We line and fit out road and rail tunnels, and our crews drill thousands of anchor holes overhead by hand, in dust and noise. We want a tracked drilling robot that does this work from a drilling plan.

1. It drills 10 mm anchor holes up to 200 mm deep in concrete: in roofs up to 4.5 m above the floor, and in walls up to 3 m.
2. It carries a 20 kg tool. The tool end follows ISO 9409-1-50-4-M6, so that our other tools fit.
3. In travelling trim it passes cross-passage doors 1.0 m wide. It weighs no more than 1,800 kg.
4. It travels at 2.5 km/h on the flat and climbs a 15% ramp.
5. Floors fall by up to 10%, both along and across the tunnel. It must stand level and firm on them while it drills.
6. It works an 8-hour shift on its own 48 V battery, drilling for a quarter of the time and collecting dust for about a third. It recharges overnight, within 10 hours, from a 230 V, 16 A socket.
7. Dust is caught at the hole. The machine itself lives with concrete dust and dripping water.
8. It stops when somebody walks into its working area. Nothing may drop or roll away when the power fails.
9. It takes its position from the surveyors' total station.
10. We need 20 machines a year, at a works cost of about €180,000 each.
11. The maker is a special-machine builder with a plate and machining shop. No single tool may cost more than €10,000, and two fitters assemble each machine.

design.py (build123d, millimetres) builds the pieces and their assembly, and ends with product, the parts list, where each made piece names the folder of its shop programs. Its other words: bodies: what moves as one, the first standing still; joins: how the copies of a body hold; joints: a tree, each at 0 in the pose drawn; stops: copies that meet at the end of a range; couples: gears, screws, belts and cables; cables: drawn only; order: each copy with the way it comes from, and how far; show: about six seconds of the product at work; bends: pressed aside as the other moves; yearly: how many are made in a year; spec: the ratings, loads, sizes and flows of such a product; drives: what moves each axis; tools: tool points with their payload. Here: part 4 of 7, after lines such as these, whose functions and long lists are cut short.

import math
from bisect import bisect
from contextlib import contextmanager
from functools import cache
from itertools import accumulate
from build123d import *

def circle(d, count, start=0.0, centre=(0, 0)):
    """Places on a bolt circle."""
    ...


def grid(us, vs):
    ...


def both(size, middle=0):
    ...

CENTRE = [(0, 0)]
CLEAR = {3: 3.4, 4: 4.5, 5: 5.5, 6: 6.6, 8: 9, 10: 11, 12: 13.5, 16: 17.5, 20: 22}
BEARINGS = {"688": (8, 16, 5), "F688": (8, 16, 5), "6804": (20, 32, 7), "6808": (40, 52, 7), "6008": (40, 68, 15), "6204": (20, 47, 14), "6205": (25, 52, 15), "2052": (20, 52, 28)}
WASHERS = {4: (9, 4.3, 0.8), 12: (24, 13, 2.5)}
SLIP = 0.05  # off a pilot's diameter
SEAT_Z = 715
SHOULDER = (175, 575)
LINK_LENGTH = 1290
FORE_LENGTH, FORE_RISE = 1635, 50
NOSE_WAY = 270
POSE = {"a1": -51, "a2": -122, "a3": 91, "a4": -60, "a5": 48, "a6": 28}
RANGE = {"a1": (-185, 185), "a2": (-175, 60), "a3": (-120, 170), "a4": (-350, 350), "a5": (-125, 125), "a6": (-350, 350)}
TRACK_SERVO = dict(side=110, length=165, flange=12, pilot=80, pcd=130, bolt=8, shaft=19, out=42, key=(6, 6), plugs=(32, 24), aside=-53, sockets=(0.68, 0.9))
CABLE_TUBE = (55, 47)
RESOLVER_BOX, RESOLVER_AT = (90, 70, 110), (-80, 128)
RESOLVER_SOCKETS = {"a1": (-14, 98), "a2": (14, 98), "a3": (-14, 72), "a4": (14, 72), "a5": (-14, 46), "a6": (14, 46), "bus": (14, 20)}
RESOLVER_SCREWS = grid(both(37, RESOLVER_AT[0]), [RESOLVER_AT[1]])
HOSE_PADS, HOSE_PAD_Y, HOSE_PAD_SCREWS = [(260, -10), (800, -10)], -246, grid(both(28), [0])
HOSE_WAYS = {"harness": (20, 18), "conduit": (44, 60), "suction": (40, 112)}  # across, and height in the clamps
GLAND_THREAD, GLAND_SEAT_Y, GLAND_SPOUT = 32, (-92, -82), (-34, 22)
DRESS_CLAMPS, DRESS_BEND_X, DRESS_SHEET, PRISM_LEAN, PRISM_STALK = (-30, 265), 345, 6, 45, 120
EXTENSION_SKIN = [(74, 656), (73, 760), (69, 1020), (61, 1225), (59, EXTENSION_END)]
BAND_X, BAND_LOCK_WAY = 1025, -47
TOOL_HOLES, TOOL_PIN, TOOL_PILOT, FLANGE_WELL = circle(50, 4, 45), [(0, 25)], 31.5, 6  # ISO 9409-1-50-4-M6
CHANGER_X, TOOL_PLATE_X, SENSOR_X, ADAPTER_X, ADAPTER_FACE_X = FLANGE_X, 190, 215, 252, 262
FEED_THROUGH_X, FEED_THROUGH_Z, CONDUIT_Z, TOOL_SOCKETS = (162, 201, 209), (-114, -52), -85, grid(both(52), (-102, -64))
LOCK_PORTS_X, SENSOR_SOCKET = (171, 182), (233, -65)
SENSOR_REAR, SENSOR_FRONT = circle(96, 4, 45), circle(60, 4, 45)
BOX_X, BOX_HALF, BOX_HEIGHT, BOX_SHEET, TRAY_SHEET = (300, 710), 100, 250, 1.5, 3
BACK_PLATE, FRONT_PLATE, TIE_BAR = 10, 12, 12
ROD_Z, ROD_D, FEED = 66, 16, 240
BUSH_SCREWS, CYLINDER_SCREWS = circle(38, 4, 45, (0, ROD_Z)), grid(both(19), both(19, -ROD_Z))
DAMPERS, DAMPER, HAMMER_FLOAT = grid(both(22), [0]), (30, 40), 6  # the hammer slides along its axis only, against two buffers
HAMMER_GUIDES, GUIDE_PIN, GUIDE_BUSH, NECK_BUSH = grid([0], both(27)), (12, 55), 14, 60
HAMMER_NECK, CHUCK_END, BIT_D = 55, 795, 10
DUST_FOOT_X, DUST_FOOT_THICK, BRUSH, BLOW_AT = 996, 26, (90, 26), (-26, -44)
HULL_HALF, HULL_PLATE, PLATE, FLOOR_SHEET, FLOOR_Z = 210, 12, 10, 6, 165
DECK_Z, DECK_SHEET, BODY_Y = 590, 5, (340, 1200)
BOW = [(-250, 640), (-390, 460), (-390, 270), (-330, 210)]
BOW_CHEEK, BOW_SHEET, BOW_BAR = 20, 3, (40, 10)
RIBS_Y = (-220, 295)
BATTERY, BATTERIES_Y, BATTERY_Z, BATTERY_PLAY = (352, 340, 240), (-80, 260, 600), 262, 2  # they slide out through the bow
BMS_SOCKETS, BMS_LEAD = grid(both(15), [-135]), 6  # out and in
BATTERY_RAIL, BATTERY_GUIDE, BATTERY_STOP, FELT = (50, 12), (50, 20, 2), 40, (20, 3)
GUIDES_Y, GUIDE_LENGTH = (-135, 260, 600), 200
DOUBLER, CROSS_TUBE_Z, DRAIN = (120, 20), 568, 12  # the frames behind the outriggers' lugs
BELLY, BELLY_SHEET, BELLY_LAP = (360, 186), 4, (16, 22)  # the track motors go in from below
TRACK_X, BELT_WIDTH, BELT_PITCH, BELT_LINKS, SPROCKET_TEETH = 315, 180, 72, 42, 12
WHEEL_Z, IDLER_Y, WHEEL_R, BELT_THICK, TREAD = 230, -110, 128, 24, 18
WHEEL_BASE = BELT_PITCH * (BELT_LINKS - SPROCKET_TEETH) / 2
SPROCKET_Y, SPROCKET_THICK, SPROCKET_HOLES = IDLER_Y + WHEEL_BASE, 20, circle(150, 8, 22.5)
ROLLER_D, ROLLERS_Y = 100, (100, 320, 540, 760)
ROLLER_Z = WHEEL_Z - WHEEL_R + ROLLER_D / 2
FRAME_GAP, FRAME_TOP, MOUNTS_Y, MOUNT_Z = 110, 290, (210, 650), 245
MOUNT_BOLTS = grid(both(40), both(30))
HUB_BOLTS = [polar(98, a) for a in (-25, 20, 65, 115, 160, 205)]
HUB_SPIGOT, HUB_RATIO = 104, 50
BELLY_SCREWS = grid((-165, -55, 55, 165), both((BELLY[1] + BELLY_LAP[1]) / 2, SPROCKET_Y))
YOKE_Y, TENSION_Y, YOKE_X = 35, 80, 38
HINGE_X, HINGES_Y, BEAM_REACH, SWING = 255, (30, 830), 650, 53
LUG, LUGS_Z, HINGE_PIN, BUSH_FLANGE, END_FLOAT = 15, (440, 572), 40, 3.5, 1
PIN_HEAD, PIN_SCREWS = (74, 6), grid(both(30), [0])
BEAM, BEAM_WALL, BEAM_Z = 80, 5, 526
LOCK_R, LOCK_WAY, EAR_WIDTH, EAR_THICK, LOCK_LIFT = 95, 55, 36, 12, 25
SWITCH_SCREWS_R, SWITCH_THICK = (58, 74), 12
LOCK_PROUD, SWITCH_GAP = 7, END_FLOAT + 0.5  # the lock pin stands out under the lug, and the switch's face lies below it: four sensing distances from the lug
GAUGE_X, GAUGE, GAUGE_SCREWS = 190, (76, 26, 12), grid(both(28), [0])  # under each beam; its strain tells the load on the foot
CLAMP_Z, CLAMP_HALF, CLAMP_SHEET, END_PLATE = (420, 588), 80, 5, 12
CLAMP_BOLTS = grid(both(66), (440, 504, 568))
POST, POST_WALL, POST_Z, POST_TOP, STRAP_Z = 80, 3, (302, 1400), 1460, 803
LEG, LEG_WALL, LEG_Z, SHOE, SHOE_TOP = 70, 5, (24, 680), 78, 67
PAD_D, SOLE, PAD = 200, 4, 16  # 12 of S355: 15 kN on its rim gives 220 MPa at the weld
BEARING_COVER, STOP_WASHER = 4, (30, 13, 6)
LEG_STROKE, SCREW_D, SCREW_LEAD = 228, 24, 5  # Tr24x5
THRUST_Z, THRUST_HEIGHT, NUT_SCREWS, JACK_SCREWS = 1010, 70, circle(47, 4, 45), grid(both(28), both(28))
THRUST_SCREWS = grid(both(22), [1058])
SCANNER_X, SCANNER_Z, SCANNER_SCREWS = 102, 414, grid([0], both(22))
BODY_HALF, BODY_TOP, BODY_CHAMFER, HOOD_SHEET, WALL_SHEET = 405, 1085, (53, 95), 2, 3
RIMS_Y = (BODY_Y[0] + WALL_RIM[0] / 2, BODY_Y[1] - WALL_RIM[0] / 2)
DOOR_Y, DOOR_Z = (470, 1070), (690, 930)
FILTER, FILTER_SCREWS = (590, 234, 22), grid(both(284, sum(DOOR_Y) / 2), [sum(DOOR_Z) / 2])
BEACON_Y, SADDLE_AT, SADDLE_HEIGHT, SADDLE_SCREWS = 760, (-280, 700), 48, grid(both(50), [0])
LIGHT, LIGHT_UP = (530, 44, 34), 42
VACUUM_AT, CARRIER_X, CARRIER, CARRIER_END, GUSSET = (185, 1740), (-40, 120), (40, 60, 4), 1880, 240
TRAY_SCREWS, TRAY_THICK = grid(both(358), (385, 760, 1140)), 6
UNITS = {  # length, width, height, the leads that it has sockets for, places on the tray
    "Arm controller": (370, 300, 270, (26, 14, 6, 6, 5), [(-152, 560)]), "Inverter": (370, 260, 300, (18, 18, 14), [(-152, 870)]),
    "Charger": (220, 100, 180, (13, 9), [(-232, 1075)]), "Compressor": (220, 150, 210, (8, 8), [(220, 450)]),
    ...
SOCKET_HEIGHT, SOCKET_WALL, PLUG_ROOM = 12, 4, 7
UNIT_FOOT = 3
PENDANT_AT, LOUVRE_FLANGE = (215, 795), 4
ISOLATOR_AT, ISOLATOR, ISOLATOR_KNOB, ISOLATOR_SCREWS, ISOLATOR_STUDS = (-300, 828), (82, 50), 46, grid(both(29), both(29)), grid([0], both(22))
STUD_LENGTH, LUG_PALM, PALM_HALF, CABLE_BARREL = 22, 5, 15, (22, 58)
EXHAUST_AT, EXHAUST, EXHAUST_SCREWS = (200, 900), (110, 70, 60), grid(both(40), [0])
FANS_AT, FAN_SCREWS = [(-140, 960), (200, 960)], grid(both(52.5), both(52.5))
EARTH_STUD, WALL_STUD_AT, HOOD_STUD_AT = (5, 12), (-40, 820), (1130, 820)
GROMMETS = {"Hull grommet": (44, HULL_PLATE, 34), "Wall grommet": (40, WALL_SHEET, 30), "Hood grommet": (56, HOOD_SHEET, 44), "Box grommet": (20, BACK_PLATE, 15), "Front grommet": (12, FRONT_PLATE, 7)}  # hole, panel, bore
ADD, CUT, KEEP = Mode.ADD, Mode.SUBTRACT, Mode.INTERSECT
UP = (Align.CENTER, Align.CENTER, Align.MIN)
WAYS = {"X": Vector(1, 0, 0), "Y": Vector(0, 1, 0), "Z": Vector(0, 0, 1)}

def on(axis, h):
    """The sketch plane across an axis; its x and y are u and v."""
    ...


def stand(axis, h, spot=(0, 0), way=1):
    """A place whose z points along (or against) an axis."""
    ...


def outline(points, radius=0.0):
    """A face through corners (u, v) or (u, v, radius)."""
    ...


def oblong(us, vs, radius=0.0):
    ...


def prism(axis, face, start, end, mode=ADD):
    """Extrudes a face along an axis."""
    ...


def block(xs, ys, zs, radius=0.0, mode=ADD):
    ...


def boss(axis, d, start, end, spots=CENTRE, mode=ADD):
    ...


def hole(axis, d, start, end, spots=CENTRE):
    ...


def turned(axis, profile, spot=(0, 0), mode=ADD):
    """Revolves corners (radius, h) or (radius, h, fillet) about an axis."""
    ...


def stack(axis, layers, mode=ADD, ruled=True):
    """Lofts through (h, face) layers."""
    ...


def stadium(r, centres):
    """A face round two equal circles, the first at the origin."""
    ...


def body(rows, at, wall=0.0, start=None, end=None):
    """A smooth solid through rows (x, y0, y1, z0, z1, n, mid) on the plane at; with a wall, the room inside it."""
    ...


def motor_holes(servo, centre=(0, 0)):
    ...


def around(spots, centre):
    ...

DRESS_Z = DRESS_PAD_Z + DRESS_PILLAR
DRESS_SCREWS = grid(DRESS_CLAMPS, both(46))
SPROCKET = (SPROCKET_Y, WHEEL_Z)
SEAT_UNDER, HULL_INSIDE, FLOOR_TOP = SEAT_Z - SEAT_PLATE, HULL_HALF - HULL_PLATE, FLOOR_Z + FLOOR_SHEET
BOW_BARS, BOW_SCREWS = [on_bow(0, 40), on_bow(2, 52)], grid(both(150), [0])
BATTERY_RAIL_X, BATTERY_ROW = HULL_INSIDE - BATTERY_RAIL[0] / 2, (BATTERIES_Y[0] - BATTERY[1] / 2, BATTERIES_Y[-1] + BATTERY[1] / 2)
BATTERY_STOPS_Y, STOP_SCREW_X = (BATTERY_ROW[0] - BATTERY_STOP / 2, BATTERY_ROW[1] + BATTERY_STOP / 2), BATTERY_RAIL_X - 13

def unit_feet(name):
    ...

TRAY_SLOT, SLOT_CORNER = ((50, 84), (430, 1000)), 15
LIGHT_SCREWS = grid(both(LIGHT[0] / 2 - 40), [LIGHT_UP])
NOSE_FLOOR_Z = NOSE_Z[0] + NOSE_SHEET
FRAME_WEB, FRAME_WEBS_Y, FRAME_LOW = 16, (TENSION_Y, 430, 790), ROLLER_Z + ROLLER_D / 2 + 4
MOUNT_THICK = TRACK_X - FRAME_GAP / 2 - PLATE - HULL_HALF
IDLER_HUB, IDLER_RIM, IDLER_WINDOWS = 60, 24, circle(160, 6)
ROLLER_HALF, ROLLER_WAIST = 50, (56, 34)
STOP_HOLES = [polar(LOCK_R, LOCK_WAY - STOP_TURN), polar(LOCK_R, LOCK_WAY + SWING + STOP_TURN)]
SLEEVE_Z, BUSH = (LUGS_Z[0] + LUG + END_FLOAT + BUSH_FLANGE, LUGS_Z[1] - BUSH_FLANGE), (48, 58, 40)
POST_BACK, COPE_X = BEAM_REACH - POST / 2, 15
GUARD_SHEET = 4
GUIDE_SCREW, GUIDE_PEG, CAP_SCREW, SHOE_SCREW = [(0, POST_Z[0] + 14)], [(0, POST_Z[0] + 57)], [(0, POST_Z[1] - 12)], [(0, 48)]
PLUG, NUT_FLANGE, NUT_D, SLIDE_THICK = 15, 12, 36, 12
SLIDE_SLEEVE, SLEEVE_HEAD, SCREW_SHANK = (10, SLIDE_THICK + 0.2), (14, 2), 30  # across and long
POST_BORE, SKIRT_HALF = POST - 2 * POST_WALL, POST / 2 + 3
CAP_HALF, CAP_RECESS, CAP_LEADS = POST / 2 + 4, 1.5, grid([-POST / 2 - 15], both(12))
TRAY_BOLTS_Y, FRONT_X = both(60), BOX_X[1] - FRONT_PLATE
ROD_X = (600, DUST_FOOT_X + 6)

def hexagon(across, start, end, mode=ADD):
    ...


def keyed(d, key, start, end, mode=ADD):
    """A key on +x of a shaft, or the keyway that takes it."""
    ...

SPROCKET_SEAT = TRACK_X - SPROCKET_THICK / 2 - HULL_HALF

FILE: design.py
def belt_station(k):
    """The k-th link round the belt: x across, y along, z outward from the wheels' rim."""
    straight, bend = (BELT_LINKS - SPROCKET_TEETH) / 2, SPROCKET_TEETH / 2
    far, k = divmod(k, straight + bend)
    along, turn = min(k, straight) * BELT_PITCH, max(k - straight, 0) * 360 / SPROCKET_TEETH
    return Pos(0, WHEEL_BASE * far, 0) * Rot(-180 * far, 0, 0) * Pos(0, along, 0) * Rot(-turn, 0, 0) * Pos(0, 0, WHEEL_R)


@cache
def make_track_belt():
    """The idler's axis is the origin."""
    half = BELT_WIDTH / 2
    with BuildPart() as link:
        for x in (1 - half, 11):
            prism("Z", Pos(x, 0) * outline([(0, -34), (32, -34), (50, -14), (78, -14), (78, 34), (44, 34), (26, 14), (0, 14)]), BELT_THICK - 8, BELT_THICK + TREAD - 2)
        for x in both(22):
            prism("X", outline([(-18, 4), (18, 4), (9, -20), (-9, -20)]), x - 8, x + 8)
    with BuildPart() as belt:
        prism("X", stadium(WHEEL_R + BELT_THICK, WHEEL_BASE), -half, half)
        prism("X", stadium(WHEEL_R, WHEEL_BASE), -half, half, CUT)
        with Locations(*[belt_station(k + 0.5) for k in range(BELT_LINKS)]):
            add(link.part)
        with Locations(*[belt_station(k) for k in range(BELT_LINKS)]):
            Box(SPROCKET_THICK + 4, 30, 30, mode=CUT)
    return belt.part


NUT_Z, JACK_KEY = LEG_Z[1] + PLUG, (5, 5)
JOURNAL_TOP, JACK_Z, SCREW_END = THRUST_Z + BEARINGS["2052"][2], THRUST_Z + THRUST_HEIGHT, NUT_Z - 40 - LEG_STROKE


@cache
def make_jack_screw():
    """The nut is run on from below. It stops on the shank above and on the washer below, so that a stall loads screw and nut alone."""
    shank = NUT_Z + NUT_FLANGE + LEG_STROKE
    with BuildPart() as screw:
        turned("Z", [(0, SCREW_END), (SCREW_D / 2, SCREW_END), (SCREW_D / 2, shank), (SCREW_SHANK / 2, shank), (SCREW_SHANK / 2, THRUST_Z), (10, THRUST_Z), (10, JOURNAL_TOP + 11), (7, JOURNAL_TOP + 11), (7, JACK_Z), (0, JACK_Z)])
        keyed(14, JACK_KEY, JACK_Z - 22, JACK_Z - 2)
        hole("Z", 12, SCREW_END, SCREW_END + 24)
    return screw.part


@cache
def make_jack_nut():
    with BuildPart() as nut:
        turned("Z", [(SCREW_D / 2 + 0.05, NUT_Z - 40), (NUT_D / 2, NUT_Z - 40), (NUT_D / 2, NUT_Z), (29, NUT_Z), (29, NUT_Z + NUT_FLANGE), (SCREW_D / 2 + 0.05, NUT_Z + NUT_FLANGE)])
        hole("Z", CLEAR[5], NUT_Z, NUT_Z + NUT_FLANGE, NUT_SCREWS)
    return nut.part


@cache
def make_jack_motor():
    with BuildPart() as motor:
        block(both(35), both(35), (JACK_Z, JACK_Z + 10), 5)
        turned("Z", [(0, JACK_Z - 3), (20.97, JACK_Z - 3), (20.97, JACK_Z + 5), (31, JACK_Z + 5), (31, JACK_Z + 90), (30, JACK_Z + 90), (30, JACK_Z + 240), (26, JACK_Z + 240), (26, JACK_Z + 280, 3), (0, JACK_Z + 280)])
        hole("Z", 26.1, JACK_Z - 3, JACK_Z + 20)
        hole("Z", 36.1, JACK_Z + 20, JACK_Z + 34)
        hole("Z", CLEAR[5], JACK_Z, JACK_Z + 10, JACK_SCREWS)
    return motor.part


@cache
def make_jack_output():
    with BuildPart() as output:
        boss("Z", 26, JACK_Z - 26, JACK_Z + 21)
        boss("Z", 36, JACK_Z + 20.05, JACK_Z + 33.95)
        hole("Z", 14, JACK_Z - 26, JACK_Z + 2)
        keyed(14, JACK_KEY, JACK_Z - 26, JACK_Z + 2, CUT)
    return output.part


PLUNGER_COLLAR = (10, 14)

@cache
def make_plunger_body():
    """z = 0 is the ear's underside."""
    with BuildPart() as barrel_:
        boss("Z", 16, 0, 44)
        hexagon(19, EAR_THICK, EAR_THICK + 7)
        hole("Z", 10.1, 0, 44)
        hole("Z", 13.1, PLUNGER_COLLAR[0], PLUNGER_COLLAR[1] + LOCK_LIFT)
    return barrel_.part


@cache
def make_plunger_pin():
    tip, (low, high) = LUGS_Z[0] - LOCK_PROUD - SLEEVE_Z[0], PLUNGER_COLLAR
    with BuildPart() as pin:
        turned("Z", [(0, tip), (4.5, tip), (5, tip + 1), (5, low), (6.5, low), (6.5, high), (5, high), (5, 44), (8, 44), (8, 49), (14, 53), (14, 60, 3), (0, 60)])
    return pin.part


@cache
def make_beam_switch():
    """Its face lies in free air under the spread beam's lock hole, and sees the pin only when it is right through; z = 0 is the lug's underside."""
    face, low = -LOCK_PROUD - SWITCH_GAP, -SWITCH_THICK - 8
    with BuildPart() as switch:
        block((SWITCH_SCREWS_R[0] - 7, SWITCH_SCREWS_R[1] + 9), both(9), (-SWITCH_THICK, 0), 2)
        block((SWITCH_SCREWS_R[1] + 6, LOCK_R + 9), both(9), (low, face - 2), 2)
        boss("Z", 8, face - 2, face, [(LOCK_R, 0)])
        hole("Z", CLEAR[5], 0, -SWITCH_THICK, grid(SWITCH_SCREWS_R, [0]))
    return switch.part


@cache
def make_load_gauge():
    """z = 0 is the face that is screwed to the beam."""
    length, width, height = GAUGE
    with BuildPart() as gauge:
        block(both(length / 2), both(width / 2), (0, height), 3)
        hole("Z", CLEAR[6], 0, height, GAUGE_SCREWS)
    return gauge.part


@cache
def make_cable_strap():
    half = POST / 2
    loop = lambda t: outline([(half + t, -half - t), (half + t, half + t), (-half - t, half + t), (-half - 22 - t, 18 + t), (-half - 22 - t, -18 - t), (-half - t, -half - t)], 4 + t)
    with BuildPart() as strap:
        prism("Z", loop(1.5), 0, 16)
        prism("Z", loop(0), 0, 16, CUT)
    return strap.part


def scanner_plan(inset=0):
    return outline([(-48 + inset, inset - 53, 5), (52 - inset, inset - 53, 44 - inset), (52 - inset, 53 - inset, 44 - inset), (-48 + inset, 53 - inset, 5)])


@cache
def make_scanner_base():
    with BuildPart() as base:
        prism("Z", scanner_plan(), 0, 52)
        hole("Z", 5, 0, 10, SCANNER_SCREWS)
        boss("Z", 14, 0, -22, grid([-20], both(43)))
    return base.part


@cache
def make_scanner_head():
    with BuildPart() as head:
        prism("Z", scanner_plan(2), 52, 96)
    return head.part


@cache
def make_scanner_optics():
    with BuildPart() as optics:
        turned("Z", [(0, 96), (34, 96), (45, 140), (47, 140), (47, 152, 3), (0, 152)], (2, 0))
    return optics.part


# ---------------------------------------------------------------- Bought: electrics and fittings
def socket_shell(d, at, top):
    """A keyed socket for a lead of that size."""
    u, v = at
    boss("Z", d + 2 * SOCKET_WALL, top, top + SOCKET_HEIGHT, [at])
    hole("Z", d + 1, top + SOCKET_HEIGHT, top + 3, [at])
    block((u, u + d / 2 + 2), both(1, v), (top + 3, top + SOCKET_HEIGHT), mode=CUT)


def unit_sockets(name):
    """Rows across a unit's top, from its +x end; each socket has room for its plug."""
    length, width, _, leads, _ = UNITS[name]
    spots, u, v, row = [], length / 2, width, 0
    for d in leads:
        room = d + 2 * SOCKET_WALL + PLUG_ROOM
        if v + room > width / 2:
            u, v, row = u - row, -width / 2, room
        spots.append((u - row / 2, v + room / 2))
        v += room
    return spots


@cache
def make_unit(name):
    """A boxed unit with mounting feet and cooling ribs."""
    (length, width, height, leads, _), spots = UNITS[name], unit_sockets(name)
    with BuildPart() as unit:
        block(both(length / 2 + 14), both(width / 2), (0, UNIT_FOOT), 3)
        block(both(length / 2), both(width / 2), (UNIT_FOOT, height), 4)
        hole("Z", CLEAR[5], 0, UNIT_FOOT, unit_feet(name))
        for u in range(10 - length // 2, int(spots[-1][0]) - 22, 10):
            block(both(2.5, u), both(width / 2), (height - 8, height), mode=CUT)
        for d, at in zip(leads, spots):
            socket_shell(d, at, height)
    return unit.part


@cache
def make_battery():
    width, length, height = BATTERY
    with BuildPart() as battery:
        block(both(width / 2), both(length / 2), (0, height), 8)
        boss("Z", 22, height, height + 18, grid(both(120), [0]))
        for at in BMS_SOCKETS:
            socket_shell(BMS_LEAD, at, height)
    return battery.part


@cache
def make_felt_strip():
    """Takes up the batteries' play; its sticky side is z = 0."""
    with BuildPart() as strip:
        block(both(FELT[0] / 2), both(GUIDE_LENGTH / 2), (-FELT[1], 0))
    return strip.part


PANEL_THREAD = 22


@cache
def make_fitting(across, high, edge, deep=34, thread=PANEL_THREAD, bore=0):
    """A button, lamp or socket for a round hole in a panel; z = 0 is the panel's face."""
    with BuildPart() as fitting:
        turned("Z", [(bore / 2, -deep), (thread / 2, -deep), (thread / 2, 0), (thread / 2 + 4, 0), (thread / 2 + 4, high / 4), (across / 2, high / 4), (across / 2, high, edge), (bore / 2, high)])
    return fitting.part


@cache
def make_isolator():
    """Its body lies behind the panel, at z = 0; each M12 stud stands in a pocket that keeps its lug from turning, with a high rib between them."""
    side, deep = ISOLATOR
    with BuildPart() as isolator:
        block(both(side / 2), both(side / 2), (-deep, 0), 8)
        turned("Z", [(0, 0), (ISOLATOR_KNOB / 2, 0), (ISOLATOR_KNOB / 2, 18, 3), (0, 18)])
        block(both(7), both(ISOLATOR_KNOB / 2 - 2), (18, 42), 4)
        block(both(side / 2 - 8), both(side / 2), (-deep - LUG_PALM, -deep))
        for _, v in ISOLATOR_STUDS:
            block(both(side / 2), both(PALM_HALF + 0.3, v), (-deep - LUG_PALM, -deep), mode=CUT)
        block(both(side / 2), both(2), (-deep - STUD_LENGTH - 4, -deep))
        boss("Z", 12, -deep, -deep - STUD_LENGTH, ISOLATOR_STUDS)
        hole("Z", 5, 0, -14, ISOLATOR_SCREWS)
    return isolator.part


@cache
def make_cable_lug():
    across, end = CABLE_BARREL
    with BuildPart() as lug:
        prism("Z", outline([(-PALM_HALF, -PALM_HALF, 12), (18, -PALM_HALF), (26, -8), (26, 8), (18, PALM_HALF), (-PALM_HALF, PALM_HALF, 12)]), 0, LUG_PALM)
        boss("X", across, 22, end, [(0, across / 2)])
        hole("X", 16, 28, end, [(0, across / 2)])
        hole("Z", 13, 0, LUG_PALM)
    return lug.part


@cache
def make_exhaust_valve():
    """Air comes in at +x and leaves at -x; without power it shuts the supply, and vents the line through its silencer."""
    length, width, height = EXHAUST
    with BuildPart() as valve:
        block(both(length / 2), both(width / 2), (0, height), 5)
        boss("X", 16, *both(length / 2 + 12), [(0, height / 2)])
        boss("Y", 22, width / 2, width / 2 + 30, [(0, height / 2)])
        socket_shell(5, (0, 0), height)
        hole("Z", 5, 0, 14, EXHAUST_SCREWS)
    return valve.part


@cache
def make_grommet(name):
    """Its panel lies on z = 0; it is pushed in from above until its barb is through."""
    (size, panel, bore), lip, barb = GROMMETS[name], 2.5, 0.8
    r = size / 2
    with BuildPart() as grommet:
        turned("Z", [(bore / 2, -lip), (r - barb, -lip), (r + barb, 0), (r, 0), (r, panel), (r + lip, panel), (r + lip, panel + lip, 1), (bore / 2, panel + lip)])
    return grommet.part


@cache
def make_edge_trim():
    """Lines the tray's cable slot; it is pushed in from above until its barb is through."""
    slot = lambda grow: oblong(*((a - grow, b + grow) for a, b in TRAY_SLOT), SLOT_CORNER + grow)
    with BuildPart() as trim:
        prism("Z", slot(2.5), TRAY_THICK, TRAY_THICK + 1.5)
        prism("Z", slot(0), 0, TRAY_THICK)
        stack("Z", [(-2, slot(-0.8)), (0, slot(0.8))])
        prism("Z", slot(-1.5), -2, TRAY_THICK + 1.5, CUT)
    return trim.part


@cache
def make_earth_stud():
    with BuildPart() as stud:
        d, length = EARTH_STUD
        turned("Z", [(0, 0), (d / 2, 0), (d / 2, length - 0.6), (d / 2 - 0.6, length), (0, length)])
    return stud.part


LUG_BARREL = (-22, 2.5)


@cache
def make_earth_lug():
    with BuildPart() as lug:
        prism("Z", outline([(-2.5, -12), (2.5, -12), (5, -3), (5, 5, 4.9), (-5, 5, 4.9), (-5, -3)]), 0, 1)
        boss("Y", 5, -11, LUG_BARREL[0], [(0, LUG_BARREL[1])])
        hole("Z", 5.3, 0, 1)
    return lug.part


@cache
def make_fan():
    with BuildPart() as fan:
        block(both(60), both(60), (0, 38), 6)
        turned("Z", [(22, 0), (57, 0), (57, 34), (22, 34)], mode=CUT)
        boss("Z", 44, 4, 38)
        hole("Z", 30, 30, 38, circle(80, 6))
        hole("Z", 4, 0, 38, FAN_SCREWS)
    return fan.part


@cache
def make_fan_filter():
    """A rain louvre with a mat behind it; y points down."""
    with BuildPart() as louvre:
        block(both(64), both(64), (0, LOUVRE_FLANGE), 6)
        block(both(48), both(60), (LOUVRE_FLANGE, 22), 3)
        for v in range(-56, 35, 15):
            prism("X", outline([(v, 0), (v + 12, 0), (v + 23, 22), (v + 11, 22)]), -44, 44, CUT)
        hole("Z", CLEAR[4], 0, LOUVRE_FLANGE, FAN_SCREWS)
    return louvre.part


DOOR_MIDDLE = (sum(DOOR_Y) / 2, sum(DOOR_Z) / 2)


@cache
def make_door_filter():
    length, height, thick = FILTER
    with BuildPart() as cassette:
        block(both(length / 2, DOOR_MIDDLE[0]), both(height / 2, DOOR_MIDDLE[1]), (0, thick), 10)
        with Locations(DOOR_MIDDLE), GridLocations(1, 16, 1, 14):
            Box(length - 40, 10, thick, align=UP, mode=CUT)
        hole("Z", 5, 0, thick, FILTER_SCREWS)
    return cassette.part


@cache
def make_pendant():
    """The radio pendant, with its stop button and two sticks; it is parked by its magnets."""
    with BuildPart() as pendant:
        block(both(45), both(85), (0, 45), 12)
        turned("Z", [(0, 45), (12, 45), (12, 55), (18, 55), (18, 68, 4), (0, 68)], (0, -55))
        boss("Z", 12, 45, 70, grid(both(22), [20]))
    return pendant.part


@cache
def make_light_bar():
    length, width, height = LIGHT
    with BuildPart() as bar:
        prism("X", outline([(-width / 2, 0), (width / 2, 0), (width / 2, height, 14), (-width / 2, height, 14)]), -length / 2, length / 2)
        for side in both(1):
            block(both(10, side * (length / 2 + 10)), both(14), (0, height - 8), 4)
        hole("Z", 6, 0, 14, [(x, 0) for x, _ in LIGHT_SCREWS])
    return bar.part


@cache
def make_box(length, width, height, size, spots, rows=both(1)):
    """A small boxed unit that is screwed on from behind."""
    with BuildPart() as box:
        block(both(length / 2), both(width / 2), (0, height), 5)
        hole("Z", size, 0, 14, spots)
        boss("Z", 14, height, height + 12, grid(both(length / 4), [row * width / 4 for row in rows]))
    return box.part


@cache
def make_resolver_box():
    length, width, height = RESOLVER_BOX
    with BuildPart() as box:
        block(both(length / 2), both(width / 2), (0, 6), 4)
        block(both(length / 2 - 16), both(width / 2), (6, height), 4)
        hole("Z", CLEAR[6], 0, 6, around(RESOLVER_SCREWS, (-RESOLVER_AT[0], -RESOLVER_AT[1])))
        boss("Y", 16, width / 2, width / 2 + 14, RESOLVER_SOCKETS.values())
    return box.part


VACUUM_Z, VACUUM_R, VACUUM_INLET = (DECK_Z + PLATE, 1530, 1665, 1710), 184, (-215, 50)


@cache
def make_vacuum_drum():
    low, top, *_ = VACUUM_Z
    with BuildPart() as drum:
        turned("Z", [(0, low), (180, low), (180, low + 6), (140, low + 6), (146, 930), (152, 930), (152, 955), (140, 955), (152, 1150, 300), (VACUUM_R - 2, 1420, 200), (VACUUM_R - 2, top), (VACUUM_R - 5, top),
                     (VACUUM_R - 5, 1420), (149, 1150), (137, 955), (137, low + 6), (0, low + 6)])
        hole("Z", CLEAR[8], low, low + 6, circle(330, 4, 45))
        boss("Z", 76, 1420, 1615, [VACUUM_INLET])
        boss("X", 60, VACUUM_INLET[0], -160, [(VACUUM_INLET[1], 1470)])
        boss("X", 50, VACUUM_INLET[0], VACUUM_INLET[0] - 48, [(VACUUM_INLET[1], 1578)])
        hole("Z", 48, 1446, 1602, [VACUUM_INLET])
        hole("X", 46, VACUUM_INLET[0], -150, [(VACUUM_INLET[1], 1470)])
        hole("X", 44, VACUUM_INLET[0], VACUUM_INLET[0] - 48, [(VACUUM_INLET[1], 1578)])
        hole("Z", 2 * VACUUM_R + 1, top, top + 100)
    return drum.part


@cache
def make_vacuum_head():
    """Turbine housing, with the filter hanging under it."""
    _, low, top, _ = VACUUM_Z
    with BuildPart() as head:
        turned("Z", [(0, 1180), (95, 1180), (95, low), (VACUUM_R, low), (VACUUM_R, top, 4), (0, top)])
    return head.part


@cache
def make_vacuum_lid():
    *_, low, top = VACUUM_Z
    with BuildPart() as lid:
        turned("Z", [(0, low), (170, low), (168, top - 10, 10), (130, top - 8), (126, top, 4), (0, top)])
    return lid.part


RETRACTOR_Z = DRESS_Z + DRESS_SHEET + 52
HOSE_EYES_X, HOSE_EYE = (20, 215), (-100, RETRACTOR_Z + 6)


@cache
def make_retractor():
    foot, axis = DRESS_Z + DRESS_SHEET, [(0, RETRACTOR_Z)]
    with BuildPart() as retractor:
        boss("X", 72, DRESS_CLAMPS[0] - 50, DRESS_CLAMPS[1] + 45, axis)
        for x in DRESS_CLAMPS:
            block(both(22, x), both(56), (foot, foot + 10), 4)
            prism("X", oblong(both(39), (foot + 5, RETRACTOR_Z + 48), 14), x - 20, x + 20)
        for x in HOSE_EYES_X:  # for the suction hose
            block(both(12, x), (HOSE_EYE[0], 0), both(8, HOSE_EYE[1]))
            boss("X", HOSE_WAYS["suction"][0] + 14, *both(12, x), [HOSE_EYE])
            hole("X", HOSE_WAYS["suction"][0] + 1, *both(12, x), [HOSE_EYE])
        hole("X", 56, DRESS_CLAMPS[0] - 50, DRESS_CLAMPS[1] + 45, axis)
        hole("Z", CLEAR[6], foot, foot + 10, DRESS_SCREWS)
    return retractor.part


CLAMP_FOOT, BIG_HOSE = 3, 60


@cache
def make_hose_clamp():
    """Stacked clamps, which grip the three lines on the link arm."""
    with BuildPart() as clamp:
        block(both(40), both(18), (0, CLAMP_FOOT), 6)
        prism("X", outline([(-18, CLAMP_FOOT, 0), (18, CLAMP_FOOT, 0), (30, 44), (30, 140), (-30, 140), (-30, 44)], 12), -15, 15)
        for d, height in HOSE_WAYS.values():
            hole("X", d + 0.4, -15, 15, [(0, height)])
        hole("Z", CLEAR[8], 0, CLAMP_FOOT, HOSE_PAD_SCREWS)
    return clamp.part


@cache
def make_hose_saddle():
    with BuildPart() as saddle:
        block(both(60), both(15), (0, 6), 4)
        prism("Y", outline([(-38, 6, 0), (38, 6, 0), (38, SADDLE_HEIGHT + 38), (-38, SADDLE_HEIGHT + 38)], 30), -15, 15)
        hole("Y", BIG_HOSE + 0.4, -15, 15, [(0, SADDLE_HEIGHT)])
        hole("Z", CLEAR[5], 0, 6, SADDLE_SCREWS)
    return saddle.part


@cache
def make_tube_seal():
    """Shuts the cable tube's mouth: one lip presses on the tube's bore, the other grips the harness."""
    (outside, bore), r, lip, squeeze = CABLE_TUBE, 13, 2, 0.5
    skirt = bore / 2 + squeeze
    with BuildPart() as seal:
        turned("Z", [(r, -16), (r + lip, -16), (r + lip, 0), (skirt - lip, 0), (skirt - lip, -16), (skirt - 1, -16), (skirt, -13), (skirt, 0), (outside / 2, 0), (outside / 2, 4, 1.5), (r, 4)])
    return seal.part


GLAND_DEEP = 18


@cache
def make_harness_plug():
    """An angled bulkhead plug; z = 0 is the panel's face."""
    spout, height = GLAND_SPOUT
    with BuildPart() as plug:
        turned("Z", [(0, -GLAND_DEEP), (GLAND_THREAD / 2, -GLAND_DEEP), (GLAND_THREAD / 2, 0), (21, 0), (21, 5), (17, 5), (17, height + 16, 8), (0, height + 16)])
        boss("X", 30, 0, spout, [(0, height)])
    return plug.part


BAND_EYE = (-98, 52)


@cache
def make_band_clamp():
    (r0, x0), (r1, x1) = EXTENSION_SKIN[2:4]
    skin = lambda x: r0 + (r1 - r0) * (x - x0) / (x1 - x0)
    rear, front = BAND_X, BAND_X + 22
    with BuildPart() as band:
        turned("X", [(0, rear), (skin(rear) + 4, rear), (skin(front) + 4, front), (0, front)])
        boss("X", 80, rear - 8, front + 8, [BAND_EYE])
        prism("X", Rot(0, 0, BAND_LOCK_WAY) * oblong((0, skin(rear) + 18), both(11), 3), rear, front)
        hole("X", 54, rear - 8, front + 8, [BAND_EYE])
        turned("X", [(0, rear), (skin(rear), rear), (skin(front), front), (0, front)], mode=CUT)
    return band.part


@cache
def make_prism():
    with BuildPart() as target:
        turned("Z", [(0, -12), (4, -12), (4, 0), (26, 0), (26, 12), (29, 16), (24, 46), (30, 50), (30, 56), (8, 60), (6, 74), (0, 74)])
    return target.part


# ---------------------------------------------------------------- Bought: drill module
def feed_through(half, start, end):
    """A changer's module for mains, earth, bus and air."""
    prism("X", oblong(both(half), FEED_THROUGH_Z, 6), start, end)
    block((start, end), both(14), (FEED_THROUGH_Z[1], -34))


@cache
def make_changer_master():
    with BuildPart() as master:
        turned("X", [(0, CHANGER_X - 4), ((TOOL_PILOT - SLIP) / 2, CHANGER_X - 4), ((TOOL_PILOT - SLIP) / 2, CHANGER_X), (37, CHANGER_X), (40, CHANGER_X + 14), (40, TOOL_PLATE_X), (17, TOOL_PLATE_X), (17, TOOL_PLATE_X + 13), (0, TOOL_PLATE_X + 13)])
        feed_through(40, FEED_THROUGH_X[0], TOOL_PLATE_X)
        boss("Y", 8, 34, 46, grid(LOCK_PORTS_X, [0]))
        hole("X", CLEAR[6], CHANGER_X, TOOL_PLATE_X, TOOL_HOLES)
        hole("X", 11, CHANGER_X + 12, TOOL_PLATE_X, TOOL_HOLES)
        hole("X", 6, CHANGER_X, CHANGER_X + 8, TOOL_PIN)
    return master.part


@cache
def make_changer_plate():
    with BuildPart() as tool_side:
        turned("X", [(17.03, TOOL_PLATE_X), (40, TOOL_PLATE_X), (40, SENSOR_X - 10), (55, SENSOR_X - 10), (55, SENSOR_X), (0, SENSOR_X), (0, TOOL_PLATE_X + 15), (17.03, TOOL_PLATE_X + 15)])
        feed_through(62, TOOL_PLATE_X, FEED_THROUGH_X[1])
        boss("X", 16, *FEED_THROUGH_X[1:], TOOL_SOCKETS)
        hole("X", CLEAR[6], SENSOR_X - 10, SENSOR_X, SENSOR_REAR)
    return tool_side.part


@cache
def make_force_sensor():
    with BuildPart() as sensor:
        turned("X", [(0, SENSOR_X), (55, SENSOR_X), (55, ADAPTER_X - 8, 3), (40, ADAPTER_X - 8), (40, ADAPTER_X), (0, ADAPTER_X)])
        boss("Y", 14, -50, SENSOR_SOCKET[1], [(SENSOR_SOCKET[0], 0)])
        hole("X", 6, SENSOR_X, SENSOR_X + 14, SENSOR_REAR)
        hole("X", 6, ADAPTER_X, ADAPTER_X - 14, SENSOR_FRONT)
    return sensor.part


DAMPER_STUD = 20


@cache
def make_damper():
    r, length = DAMPER[0] / 2, DAMPER[1]
    with BuildPart() as damper:
        turned("Z", [(0, 0), (r, 0), (r, 3), (r - 0.5, 3), (r - 0.5, length - 3), (r, length - 3), (r, length), (4, length), (4, length + DAMPER_STUD), (0, length + DAMPER_STUD)])
        hole("Z", 8, 0, 13)
    return damper.part


HAMMER_REAR, BIT_X = BOX_X[0] + BACK_PLATE + DAMPER[1], (CHUCK_END - 45, DUST_FOOT_X + DUST_FOOT_THICK + BRUSH[1] - 4)


@cache
def make_hammer():
    with BuildPart() as hammer:
        prism("X", oblong(both(45), both(37), 10), FRONT_X - 90, FRONT_X - HAMMER_FLOAT)
        boss("X", 70, HAMMER_REAR + 120, FRONT_X - 90)
        prism("X", oblong(both(42), both(37), 16), HAMMER_REAR, HAMMER_REAR + 150)
        boss("Y", 72, 0, -90, [(HAMMER_REAR + 75, 0)])
        boss("X", HAMMER_NECK, FRONT_X - HAMMER_FLOAT, BOX_X[1] + 14)
        hole("X", 30.1, FRONT_X - 60, BOX_X[1] + 14)
        hole("X", 44.1, FRONT_X - 60, FRONT_X - 40)
        hole("X", 8, HAMMER_REAR, HAMMER_REAR + 24, DAMPERS)
        hole("X", 10, HAMMER_REAR, HAMMER_REAR + 20, HAMMER_GUIDES)
    return hammer.part


@cache
def make_chuck():
    """The hammer's spindle, with its SDS-plus socket."""
    with BuildPart() as chuck:
        turned("X", [(0, FRONT_X - 59.95), (22, FRONT_X - 59.95), (22, FRONT_X - 40.05), (15, FRONT_X - 40.05), (15, CHUCK_END - 58), (20, CHUCK_END - 54), (20, CHUCK_END - 14), (13, CHUCK_END), (5, CHUCK_END), (5, BIT_X[0]), (0, BIT_X[0])])
        for side in both(1):
            block((BIT_X[0], BIT_X[0] + 25), both(1.4), sorted((side * 3.6, side * 6)))
    return chuck.part


@cache
def make_drill_bit():
    """SDS-plus; z = 0 is the shank's end."""
    length, shank = BIT_X[1] - BIT_X[0], 55
    with BuildPart() as bit:
        turned("Z", [(0, 0), (5, 0), (5, shank), (3, shank + 4), (3, length - 12), (BIT_D / 2, length - 8), (BIT_D / 2, length - 2.5), (0, length)])
        with Locations(*[Pos(0, 0, z) * Rot(25, 0, 0) for z in range(shank + 12, length - 16, 14)]):
            Cylinder(BIT_D / 2 - 0.4, 3)  # the flutes' lands
        for side in both(1):
            block(both(1.5), sorted((side * 3.5, side * 6)), (0, 35), mode=CUT)
    return bit.part


ROD_LOCK = 60  # the sprung lock's length, between the cylinder's front head and the front plate
PISTON_X = FRONT_X - ROD_LOCK - 48


@cache
def make_air_cylinder():
    rear = PISTON_X - FEED - 26
    with BuildPart() as cylinder:
        boss("X", 45, rear, FRONT_X)
        for x, end in ((rear, rear + 24), (PISTON_X + 24, FRONT_X)):  # the front head and the rod lock are one block
            prism("X", oblong(both(25), both(25), 4), x, end)
        hole("X", 40, PISTON_X - FEED, PISTON_X + 22)
        hole("X", ROD_D + 0.06, PISTON_X, FRONT_X)
        hole("X", 6, FRONT_X, FRONT_X - 16, around(CYLINDER_SCREWS, (0, ROD_Z)))
    return cylinder.part


@cache
def make_piston_rod():
    with BuildPart() as rod:
        boss("X", 39.9, PISTON_X, PISTON_X + 22)
        boss("X", ROD_D, PISTON_X, ROD_X[1])
        hole("X", 8, ROD_X[1], ROD_X[1] - 18)
    return rod.part


@cache
def make_linear_bush():
    with BuildPart() as bush:
        turned("X", [(ROD_D / 2 + 0.02, FRONT_X - 70), (14, FRONT_X - 70), (14, FRONT_X - 6), (24, FRONT_X - 6), (24, FRONT_X), (ROD_D / 2 + 0.02, FRONT_X)])
        hole("X", CLEAR[4], FRONT_X - 6, FRONT_X, around(BUSH_SCREWS, (0, -ROD_Z)))
    return bush.part


# ---------------------------------------------------------------- Where everything goes, in the order of assembly
# Screws are class 10.9 and go in with medium threadlocker; dowels are m6 in H7 holes. The chambers of A1 to A3 and the wrist's two gear rooms are filled with
# grease, and flushed, through their pairs of plugs; the nose plug only clamps its bearing, and stays shut. The ball bearings are sealed, and the motors' flanges,
# the wrist's joint faces and the threads that break into a chamber get liquid gasket.
# Each axis is mastered on its marks, A5 on its gauge pin; the resolver box counts the motors' turns, and keeps them without power.
HERE = Location()
FOOT = Pos(0, 0, SEAT_Z)
COLUMN = FOOT * Rot(0, 0, NOSE_WAY + POSE["a1"])
LINK = COLUMN * Pos(SHOULDER[0], 0, SHOULDER[1]) * Rot(0, POSE["a2"], 0)
FORE = LINK * Pos(LINK_LENGTH, 0, 0) * Rot(0, POSE["a3"], 0)
SHAFT_LINE = FORE * Pos(0, 0, FORE_RISE)
NECK = SHAFT_LINE * Pos(FORE_LENGTH, 0, 0) * Rot(POSE["a4"], 0, 0)
SWING_FRAME = NECK * Rot(0, POSE["a5"], 0)
TOOL = SWING_FRAME * Rot(POSE["a6"], 0, 0)

PLACES, SCREWS, BODIES, JOINS, JOINTS, COUPLES, DRIVES, STOPS = {}, {}, {"chassis": []}, [], [], [], [], []
ORDER, MOTORS, OUTRIGGERS, GUIDES = [], {}, [], {}
OPEN_GROUPS = [ORDER]


def spot(frame, *xyz):
    return [round(v, 3) for v in (frame * Pos(*xyz)).position]


def heading(frame, way):
    """A direction of a frame, given as "+X" or as a vector, in the machine's axes."""
    way = WAYS[way[1]] * (-1 if way[0] == "-" else 1) if isinstance(way, str) else Vector(*way)
    return [round(v, 6) for v in (frame * Pos(way)).position - frame.position]


def join(how, first, *others):
    JOINS.extend([first, other, how] for other in others)


class Station:
    """A frame of the machine, and the body that its pieces belong to."""

    def __init__(self, frame, body):
        self.frame, self.body = frame, body

    def at(self, place=HERE, body=None):
        return Station(self.frame * place, body or self.body)

    def copy(self, piece, place=HERE, body=None):
        PLACES.setdefault(piece, []).append(self.frame * place)
        name = f"{piece}-{len(PLACES[piece])}"
        BODIES.setdefault(body or self.body, []).append(name)
        return name

    def step(self, copies, way=None, travel=0, **more):
        OPEN_GROUPS[-1].append({"put": copies, **({"from": heading(self.frame, way), "travel": travel} if way else {}), **more})
        return copies

    def put(self, piece, place=HERE, way=None, travel=0, body=None, **more):
        return self.step([self.copy(piece, place, body)], way, travel, **more)[0]

    def several(self, piece, places, way, travel):
        return self.step([self.copy(piece, place) for place in places], way, travel)

    def path(self, *moves):
        return [heading(self.frame, move) for move in moves]

    @contextmanager
    def group(self, name, way=None, travel=0, **more):
        steps = []
        OPEN_GROUPS[-1].append({"group": name, "steps": steps})
        OPEN_GROUPS.append(steps)
        yield self
        OPEN_GROUPS.pop()
        self.step([f"@{name}"], way, travel, **more)

    def screws(self, kind, d, length, axis, h, way, spots, path=None):
        """Screws whose heads bear at h and look that way along the axis."""
        name = f"{kind} screw M{d}x{length}" if kind != "Hexagon" else f"Hexagon bolt M{d}x{length}"
        SCREWS[name] = (name.rpartition(" ")[0], d, length)
        copies = [self.copy(name, stand(axis, h, s, way)) for s in spots]
        return self.step(copies, path=path) if path else self.step(copies, "-+"[way > 0] + axis, length + 25)

    def bearing(self, size, place, way, travel, housing, shaft_body):
        """A ball bearing, pressed into its housing; gives its outer and inner rings."""
        outer, inner = self.step([self.copy(f"Bearing {size} outer", place), self.copy(f"Bearing {size} inner", place, shaft_body)], way, travel)
        if housing:
            join("press", outer, housing)
        return outer, inner

    def joint(self, name, on_body, way, xyz=(0, 0, 0), kind="hinge", **more):
        JOINTS.append({"name": name, "type": kind, "on": on_body, "moves": more.pop("moves", name), "at": spot(self.frame, *xyz), "axis": heading(self.frame, way), **more})


def travel_of(axis):
    return [limit - POSE[axis] for limit in RANGE[axis]]


def couple(follows, drive, between, **how):
    COUPLES.append({"follows": follows, "drive": drive, "between": list(between), **how})


def drive(joint, motor, rated, peak, speed, **more):
    DRIVES.append({"joint": joint, "by": list(motor), "rated": rated, "peak": peak, "speed": speed, "brake": True, **more})


def servo(at, kind, rotor_body, turn=0, way=None, travel=0):
    return at.step([at.copy(f"{kind} servo"), at.copy(f"{kind} rotor", Rot(0, 0, turn), rotor_body)], way, travel)


chassis = Station(HERE, "chassis")

# Hull: MAG-welded in a jig
FRAMES = [(Pos(side * HINGE_X, y, 0), stowed, hand) for y, stowed in zip(HINGES_Y, (270, 90)) for side in (-1, 1) for hand in [side * (1 if stowed == 270 else -1)]]
floor = chassis.put("Hull floor")
hull_sides = {side: chassis.put("Hull side", on("X", side * HULL_HALF - HULL_PLATE * (side > 0)).location, "-+"[side > 0] + "X", 60) for side in (-1, 1)}
join("weld", floor, *hull_sides.values())
for piece, y in zip(("Floor rib", "Bulkhead"), HINGES_Y):
    join("weld", chassis.put(piece, on("Y", y + HULL_PLATE / 2).location, "+Z", 540), floor, *hull_sides.values())
doublers = []
for side in (-1, 1):
    join("weld", hull_sides[side], chassis.put("Bow cheek", on("X", side * HULL_INSIDE - BOW_CHEEK * (side > 0)).location, "-Y", 250))
    wall = chassis.at(Pos(0, BATTERIES_Y[1]) * Rot(0, 0, 90 - 90 * side) * Pos(0, -BATTERIES_Y[1], BATTERY_Z))
    bays = [Pos(0, y, BATTERY_Z) * Rot(0, 0, 90 - 90 * side) for y in GUIDES_Y]
    guides = [Pos(HULL_INSIDE - BATTERY_GUIDE[1] / 2, 0, BATTERY[2] / 2) * Rot(0, 90, 0), Pos(HULL_INSIDE - BATTERY_GUIDE[0] / 2, 0, BATTERY[2] + BATTERY_PLAY + BATTERY_GUIDE[1] / 2)]
    GUIDES[side] = bays, chassis.several("Battery guide", [bay * guide for bay in bays for guide in guides], (-side, 0, 0), 60)
    rail = wall.put("Battery rail", Pos(BATTERY_RAIL_X, 0), "-X", 60)
    doublers.append(chassis.put("Doubler", Pos(0, HINGES_Y[0]) * on("X", side * HULL_INSIDE - DOUBLER[1] * (side > 0)).location, (-side, 0, 0), 60))
    join("weld", hull_sides[side], rail, doublers[-1], *GUIDES[side][1])
    join("weld", rail, "Floor rib-1", doublers[-1])
join("weld", chassis.put("Cross tube", Pos(0, HINGES_Y[0], CROSS_TUBE_Z), "+Z", 180), *doublers)
for bar in BOW_BARS:
    join("weld", chassis.at(bar).put("Bow bar", HERE, "+Z", 120), "Bow cheek-1", "Bow cheek-2")
for rib_y in RIBS_Y:
    join("weld", chassis.put("Seat rib", on("Y", rib_y + PLATE / 2).location, "+Z", 100), *hull_sides.values())
LUGS = []
for hinge, stowed, hand in FRAMES:
    lugs = chassis.at(hinge * Rot(0, 0, stowed))
    level = lambda z: Pos(0, 0, z) if hand > 0 else Pos(0, 0, z + LUG) * Rot(180, 0, 0)
    LUGS.append([lugs.put(piece, level(z), (0, hand, 0), 60) for piece, z in zip(("Lower lug", "Upper lug"), LUGS_Z)])
    join("weld", hull_sides[1 if hinge.position.X > 0 else -1], *LUGS[-1])
join("weld", chassis.put("Nose floor", Pos(0, 0, NOSE_FLOOR_Z), "-Y", 900), *hull_sides.values())
arm_seat = chassis.put("Arm seat", FOOT, "+Z", 60)
join("weld", arm_seat, *hull_sides.values(), "Seat rib-1", "Seat rib-2")
carriers = chassis.several("Carrier arm", [Pos(x, 0, 0) for x in CARRIER_X], "+Y", 60)
for x, carrier in zip(CARRIER_X, carriers):
    join("weld", chassis.put("Carrier gusset", on("X", x - FLOOR_SHEET / 2).location, "-Z", 40), carrier, floor)
join("weld", floor, *carriers)
join("weld", chassis.put("Carrier plate", Pos(0, 0, DECK_Z), "+Z", 60), *carriers)
deck = chassis.put("Deck", HERE, "+Z", 160)
join("weld", deck, floor, *hull_sides.values())
front_wall, rear_wall = (chassis.put(piece, on("Y", y).location, "+Z", 100) for piece, y in (("Front wall", BODY_Y[0] + WALL_SHEET), ("Rear wall", BODY_Y[1])))
join("weld", deck, front_wall, rear_wall)
rims = chassis.several("Wall rim", [Pos(0, y) for y in RIMS_Y], "+Z", 460)
for rim, end_wall in zip(rims, (front_wall, rear_wall)):
    join("weld", rim, end_wall, deck)

for n, ((hinge, stowed, hand), (lower_lug, upper_lug)) in enumerate(zip(FRAMES, LUGS), 1):
    swung = SWING * (stowed == 270)
    lugs, beam = chassis.at(hinge * Rot(0, 0, stowed)), chassis.at(hinge * Rot(0, 0, stowed + hand * swung), f"beam {n}")
    post, leg, spindle = beam.at(Pos(BEAM_REACH, 0, 0)), f"leg {n}", f"jack screw {n}"
    ear_at = beam.at(Rot(0, 0, hand * LOCK_WAY) * Pos(0, 0, SLEEVE_Z[0]))
    with beam.group(f"beam {n}", heading(Rot(0, 0, hand * (35 - swung)), "+X"), 320):
        hinge_sleeve = beam.put("Hinge sleeve", Pos(0, 0, SLEEVE_Z[0]))
        tube, ear = beam.put("Beam", Pos(0, 0, BEAM_Z), "+X", 60), ear_at.put("Lock ear", HERE, "+X", 40)
        join("weld", hinge_sleeve, tube, ear)
        beam_plate = beam.put("Beam plate", on("X", POST_BACK - END_PLATE).location, "+X", 30)
        join("weld", tube, beam_plate)
        join("press", hinge_sleeve, beam.put("Hinge bush", stand("Z", SLEEVE_Z[0] - BUSH_FLANGE), "-Z", 50), beam.put("Hinge bush", stand("Z", LUGS_Z[1], way=-1), "+Z", 50))
        gauge = beam.at(stand("Z", BEAM_Z - BEAM / 2, (GAUGE_X, 0), -1))
        gauge.put("Load gauge", HERE, "+Z", 20)
        gauge.screws("Cap", 6, 20, "Z", GAUGE[2], 1, GAUGE_SCREWS)
    lugs.put("Hinge pin", Pos(0, 0, LUGS_Z[0]), "-Z", 170)
    lugs.screws("Cap", 6, 16, "Z", LUGS_Z[0] - PIN_HEAD[1], -1, PIN_SCREWS)
    stop_screws = lugs.screws("Cap", 10, 30, "Z", LUGS_Z[0], -1, [(u, hand * v) for u, v in STOP_HOLES])
    switch = lugs.at(Rot(0, 0, hand * (LOCK_WAY + SWING)) * Pos(0, 0, LUGS_Z[0]))
    switch.put("Beam switch", HERE, "-Z", 20)
    switch.screws("Cap", 5, 20, "Z", -SWITCH_THICK, -1, grid(SWITCH_SCREWS_R, [0]))
    lock = ear_at.at(Pos(LOCK_R, 0, 0))
    _, lock_pin = lock.step([lock.copy("Plunger body"), lock.copy("Plunger pin", body=f"lock {n}")], "+Z", 45)
    with post.group(f"post {n}", path=post.path((8, 0, 0), (0, 260 * hand, 0))):
        post_tube = post.put("Post")
        join("weld", post_tube, post.put("Post ledge", on("X", -POST / 2 - END_PLATE).location, "-X", 30))
        with post.group(f"jack {n}", "+Z", 1420):
            leg_tube = post.put("Leg", body=leg)
            join("weld", leg_tube, post.put("Leg plug", Pos(0, 0, LEG_Z[1]), "+Z", 30, leg))
            with post.group(f"lead screw {n}", "+Z", 320):
                jack_screw, jack_nut = post.step([post.copy("Jack screw", body=spindle), post.copy("Jack nut", body=leg)])
                stop_washer = post.put("Stop washer", Pos(0, 0, SCREW_END - STOP_WASHER[2]), "-Z", 20, spindle)
                post.at(body=spindle).screws("Cap", 12, 25, "Z", SCREW_END - STOP_WASHER[2], -1, CENTRE)
            post.put("Leg slide", Pos(0, 0, NUT_Z + NUT_FLANGE), "+Z", 400, leg)
            post.at(body=leg).several("Slide sleeve", [Pos(*s, NUT_Z + NUT_FLANGE) for s in NUT_SCREWS], "+Z", 30)
            post.at(body=leg).screws("Cap", 5, 40, "Z", NUT_Z + NUT_FLANGE + SLIDE_SLEEVE[1] + SLEEVE_HEAD[1], 1, NUT_SCREWS)
            with post.group(f"thrust block {n}", "+Z", 100):
                _, inner = post.bearing("2052", Pos(0, 0, THRUST_Z), "-Z", 40, post.put("Thrust block"), spindle)
                post.put("Bearing cover", Pos(0, 0, THRUST_Z - BEARING_COVER), "-Z", 20)
                post.screws("Cap", 5, 12, "Z", THRUST_Z - BEARING_COVER, -1, JACK_SCREWS)
            join("press", inner, jack_screw)
            post.put("Lock nut", Pos(0, 0, JOURNAL_TOP), "+Z", 60, spindle)
            jack_motor = post.step([post.copy("Jack motor"), post.copy("Jack output", body=spindle)], "+Z", 50)
            post.screws("Cap", 5, 20, "Z", JACK_Z + 10, 1, JACK_SCREWS)
        post.put("Leg guide", HERE, "-Z", 360)
        with post.group(f"shoe {n}", "-Z", 70):
            shoe, foot_plate = post.put("Shoe", body=leg), post.put("Foot plate", Pos(0, 0, SOLE), "-Z", 20, leg)
            join("weld", shoe, foot_plate)
            join("glue", foot_plate, post.put("Sole", HERE, "-Z", 20, leg))
        join("clamp", post_tube, post.put("Cable strap", Pos(0, 0, STRAP_Z), in_place="opened"))  # a hook-and-loop strap, pulled tight round post and leads
        post.put("Post cap", HERE, "+Z", 60)
        for side in both(1):
            post.screws("Button", 10, 16, "X", side * POST / 2, side, THRUST_SCREWS)
            post.screws("Button", 3, 6, "X", side * SKIRT_HALF, side, GUIDE_SCREW)
            post.screws("Button", 4, 4, "X", side * POST / 2, side, GUIDE_PEG)
            post.screws("Button", 3, 6 if side > 0 else 8, "X", side * CAP_HALF - CAP_RECESS * (side > 0), side, CAP_SCREW)
            post.at(body=leg).screws("Button", 5, 10, "X", side * SHOE / 2, side, SHOE_SCREW)
    with beam.group(f"clamp {n}", "+X", 120):
        clamp = beam.put("Post clamp")
        join("weld", clamp, beam.put("Scanner guard", HERE, "+X", 30))
    join("clamp", clamp, post_tube)
    beam.screws("Cap", 8, 16, "X", POST_BACK + 1.5 + CLAMP_SHEET, 1, CLAMP_BOLTS)
    scanner = post.at(Pos(SCANNER_X, 0, SCANNER_Z))
    scanner.step([scanner.copy(f"Scanner {part}") for part in ("base", "head", "optics")], "+X", 130)
    scanner.screws("Cap", 5, 12, "Z", -GUARD_SHEET, -1, SCANNER_SCREWS)
    beam.joint(f"beam {n}", "chassis", (0, 0, hand), (0, 0, BEAM_Z), range=[-swung, SWING - swung], after={f"lock {n}": LOCK_LIFT, leg: 100}, holds_by=[lock_pin, lower_lug])
    lock.joint(f"lock {n}", f"beam {n}", "+Z", (0, 0, 20), "slide", range=[0, LOCK_LIFT])
    post.joint(leg, f"beam {n}", "+Z", (0, 0, LEG_Z[1]), "slide", range=[-LEG_STROKE, LEG_STROKE])
    post.joint(spindle, f"beam {n}", "+Z", (0, 0, THRUST_Z + 14))
    STOPS += [{"joint": f"beam {n}", "at": limit - swung, "between": [ear, stop]} for limit, stop in zip((0, SWING), stop_screws)]
    STOPS += [{"joint": leg, "at": LEG_STROKE, "between": [jack_nut, jack_screw]}, {"joint": leg, "at": -LEG_STROKE, "between": [jack_nut, stop_washer]}]
    couple(spindle, leg, (jack_screw, jack_nut), ratio=-360 / SCREW_LEAD, unit=True)
    OUTRIGGERS.append((lugs, beam, scanner, switch, hand))
    drive(leg, jack_motor, 10000, 15000, 12)  # 400 W, 1.27 N m x 20 on Tr24x5

# Track units
OUT_OF_BELLY = [0, 0, -150]
for side, name in ((-1, "left"), (1, "right")):
    out, track = "-+"[side > 0] + "X", chassis.at(Pos(side * TRACK_X, 0, 0))
    wheel, rotor, idler_body, carried = f"{name} track", f"{name} track rotor", f"{name} idler", {}
    hub = chassis.at(stand("X", side * HULL_HALF, SPROCKET, side) * Rot(0, 0, 90 - 90 * side))
    _, drum, sun = hub.step([hub.copy("Hub spindle"), hub.copy("Hub drum", body=wheel), hub.copy("Hub sun", body=rotor)], "+Z", 40)
    hub.screws("Cap", 10, 25, "Z", 15, 1, HUB_BOLTS)
    motor = hub.at(Pos(0, 0, -HULL_PLATE) * Rot(0, 0, -90))
    track_motor = chassis.step([motor.copy("Track servo"), motor.copy("Track rotor", Rot(0, 0, 90), rotor)], path=[[-side * 62, 0, 0], OUT_OF_BELLY])
    motor.screws("Cap", 8, 20, "Z", -TRACK_SERVO["flange"], -1, motor_holes(TRACK_SERVO), [[-side * 180, 0, 0], OUT_OF_BELLY])
    MOTORS[wheel] = motor, TRACK_SERVO
    sprocket = hub.put("Sprocket", Pos(0, 0, SPROCKET_SEAT), "+Z", 110, wheel)
    hub.at(body=wheel).screws("Cap", 10, 30, "Z", SPROCKET_SEAT + SPROCKET_THICK, 1, SPROCKET_HOLES)
    with track.group(f"{name} track frame", out, 260):
        plates = [track.put("Frame plate", on("X", -FRAME_GAP / 2 - PLATE).location)]
        webs = track.several("Frame web", [on("Y", y + FRAME_WEB).location for y in FRAME_WEBS_Y], "+X", 30)
        plates.append(track.put("Frame plate", on("X", FRAME_GAP / 2).location, "+X", 30))
        for web in webs:
            join("weld", web, *plates)
        mounts = [stand("X", side * (HULL_HALF - TRACK_X), (y, MOUNT_Z), side) for y in MOUNTS_Y]
        join("weld", plates[side < 0], *track.several("Frame mount", mounts, (-side, 0, 0), 30))
        for k, y in enumerate((IDLER_Y, *ROLLERS_Y)):
            kind, size, half, body_name = ("Roller", "6204", ROLLER_HALF, f"{name} roller {k}") if k else ("Idler", "6205", IDLER_HUB / 2, idler_body)
            shaft = track.at(stand("X", 0, (y, ROLLER_Z if k else WHEEL_Z)))
            with track.group(body_name, "-Z" if k else "-Y", 120 if k else 300):
                pin = shaft.put(f"{kind} axle")
                running = carried[body_name] = shaft.put(kind, HERE, "+Z", 120, body_name)
                for end in both(1):
                    outer, inner = shaft.at(body=body_name).bearing(size, stand("Z", end * half, way=-end), (0, 0, end), 60, running, "chassis")
                    join("press", inner, pin)
                if not k:
                    with track.group(f"{name} yoke", "+Y", 320):
                        yoke = track.put("Yoke bar", Pos(0, 0, WHEEL_Z) * on("Y", YOKE_Y + FRAME_WEB).location)
                        join("weld", yoke, *shaft.several("Yoke arm", [Pos(0, 0, z - PLATE / 2) for z in both(YOKE_X + PLATE / 2)], "-X", 30))
                for end in both(1):
                    shaft.put(f"{kind} spacer", stand("Z", end * half, way=end), (0, 0, end), 50)
            face = FRAME_GAP / 2 + PLATE
            if k:
                for end in both(1):
                    shaft.screws("Cap", 10, 25, "Z", end * face, end, CENTRE)
            else:
                shaft.put("T nut", stand("Z", -side * face, way=-side), (0, 0, -side), 20)
                shaft.put("Washer M12", stand("Z", side * face, way=side), (0, 0, side), 20)
                shaft.screws("Cap", 12, 140, "Z", side * (face + WASHERS[12][2]), side, CENTRE)
            shaft.joint(body_name, "chassis", "+Z")
        with track.group(f"{name} tensioner", "+Y", 100):
            track.screws("Hexagon", 16, 80, "Y", YOKE_Y + FRAME_WEB + 80, 1, [(0, WHEEL_Z)])
            track.put("Tension nut", stand("Y", TENSION_Y + FRAME_WEB, (0, WHEEL_Z)), "-Y", 70)
    for y in MOUNTS_Y:
        chassis.screws("Cap", 12, 55, "X", side * (HULL_HALF + MOUNT_THICK), side, around(MOUNT_BOLTS, (y, MOUNT_Z)), [[side * 200, 0, 0]])
    track_belt = track.put("Track belt", Pos(0, IDLER_Y, WHEEL_Z), in_place="wound")  # endless: it is levered on with the idler drawn back
    for body_name in (wheel, rotor):
        track.joint(body_name, "chassis", "+X", (0, *SPROCKET))
    couple(rotor, wheel, (sun, drum), ratio=-HUB_RATIO, unit=True)
    for body_name, running in carried.items():
        couple(body_name, wheel, (running, sprocket), belt=track_belt)
    drive(wheel, track_motor, 400, 1000, 350)  # 2.5 kW, 9 N m x 50; 3 km/h
chassis.put("Belly cover", Pos(0, 0, FLOOR_Z - BELLY_SHEET), "-Z", 30)
chassis.screws("Button", 6, 10, "Z", FLOOR_Z - BELLY_SHEET, -1, BELLY_SCREWS)


# Battery and controls
def battery_stop(y, way):
    chassis.put("Battery stop", Pos(0, y, BATTERY_Z), way, 400)
    chassis.screws("Cap", 8, 20, "Z", BATTERY_Z + PLATE, 1, grid(both(STOP_SCREW_X), [y]))


for bays, guides in GUIDES.values():
    strips = [Pos(HULL_INSIDE - BATTERY_GUIDE[1], 0, BATTERY[2] / 2) * Rot(0, 90, 0), Pos(HULL_INSIDE - BATTERY_GUIDE[0] + 14, 0, BATTERY[2] + BATTERY_PLAY)]
    for guide, strip in zip(guides, chassis.several("Felt strip", [bay * place for bay in bays for place in strips], "-Y", 1100)):
        join("glue", guide, strip)
battery_stop(BATTERY_STOPS_Y[1], "+Z")
for y in BATTERIES_Y[::-1]:
    chassis.put("Battery", Pos(0, y, BATTERY_Z), "-Y", y - BOW[1][0] + BATTERY[1])
battery_stop(BATTERY_STOPS_Y[0], "-Y")
chassis.put("Bow plate", HERE, "-Y", 200)
for bar in BOW_BARS:
    chassis.at(bar).screws("Button", 8, 12, "Z", BOW_SHEET, 1, BOW_SCREWS)
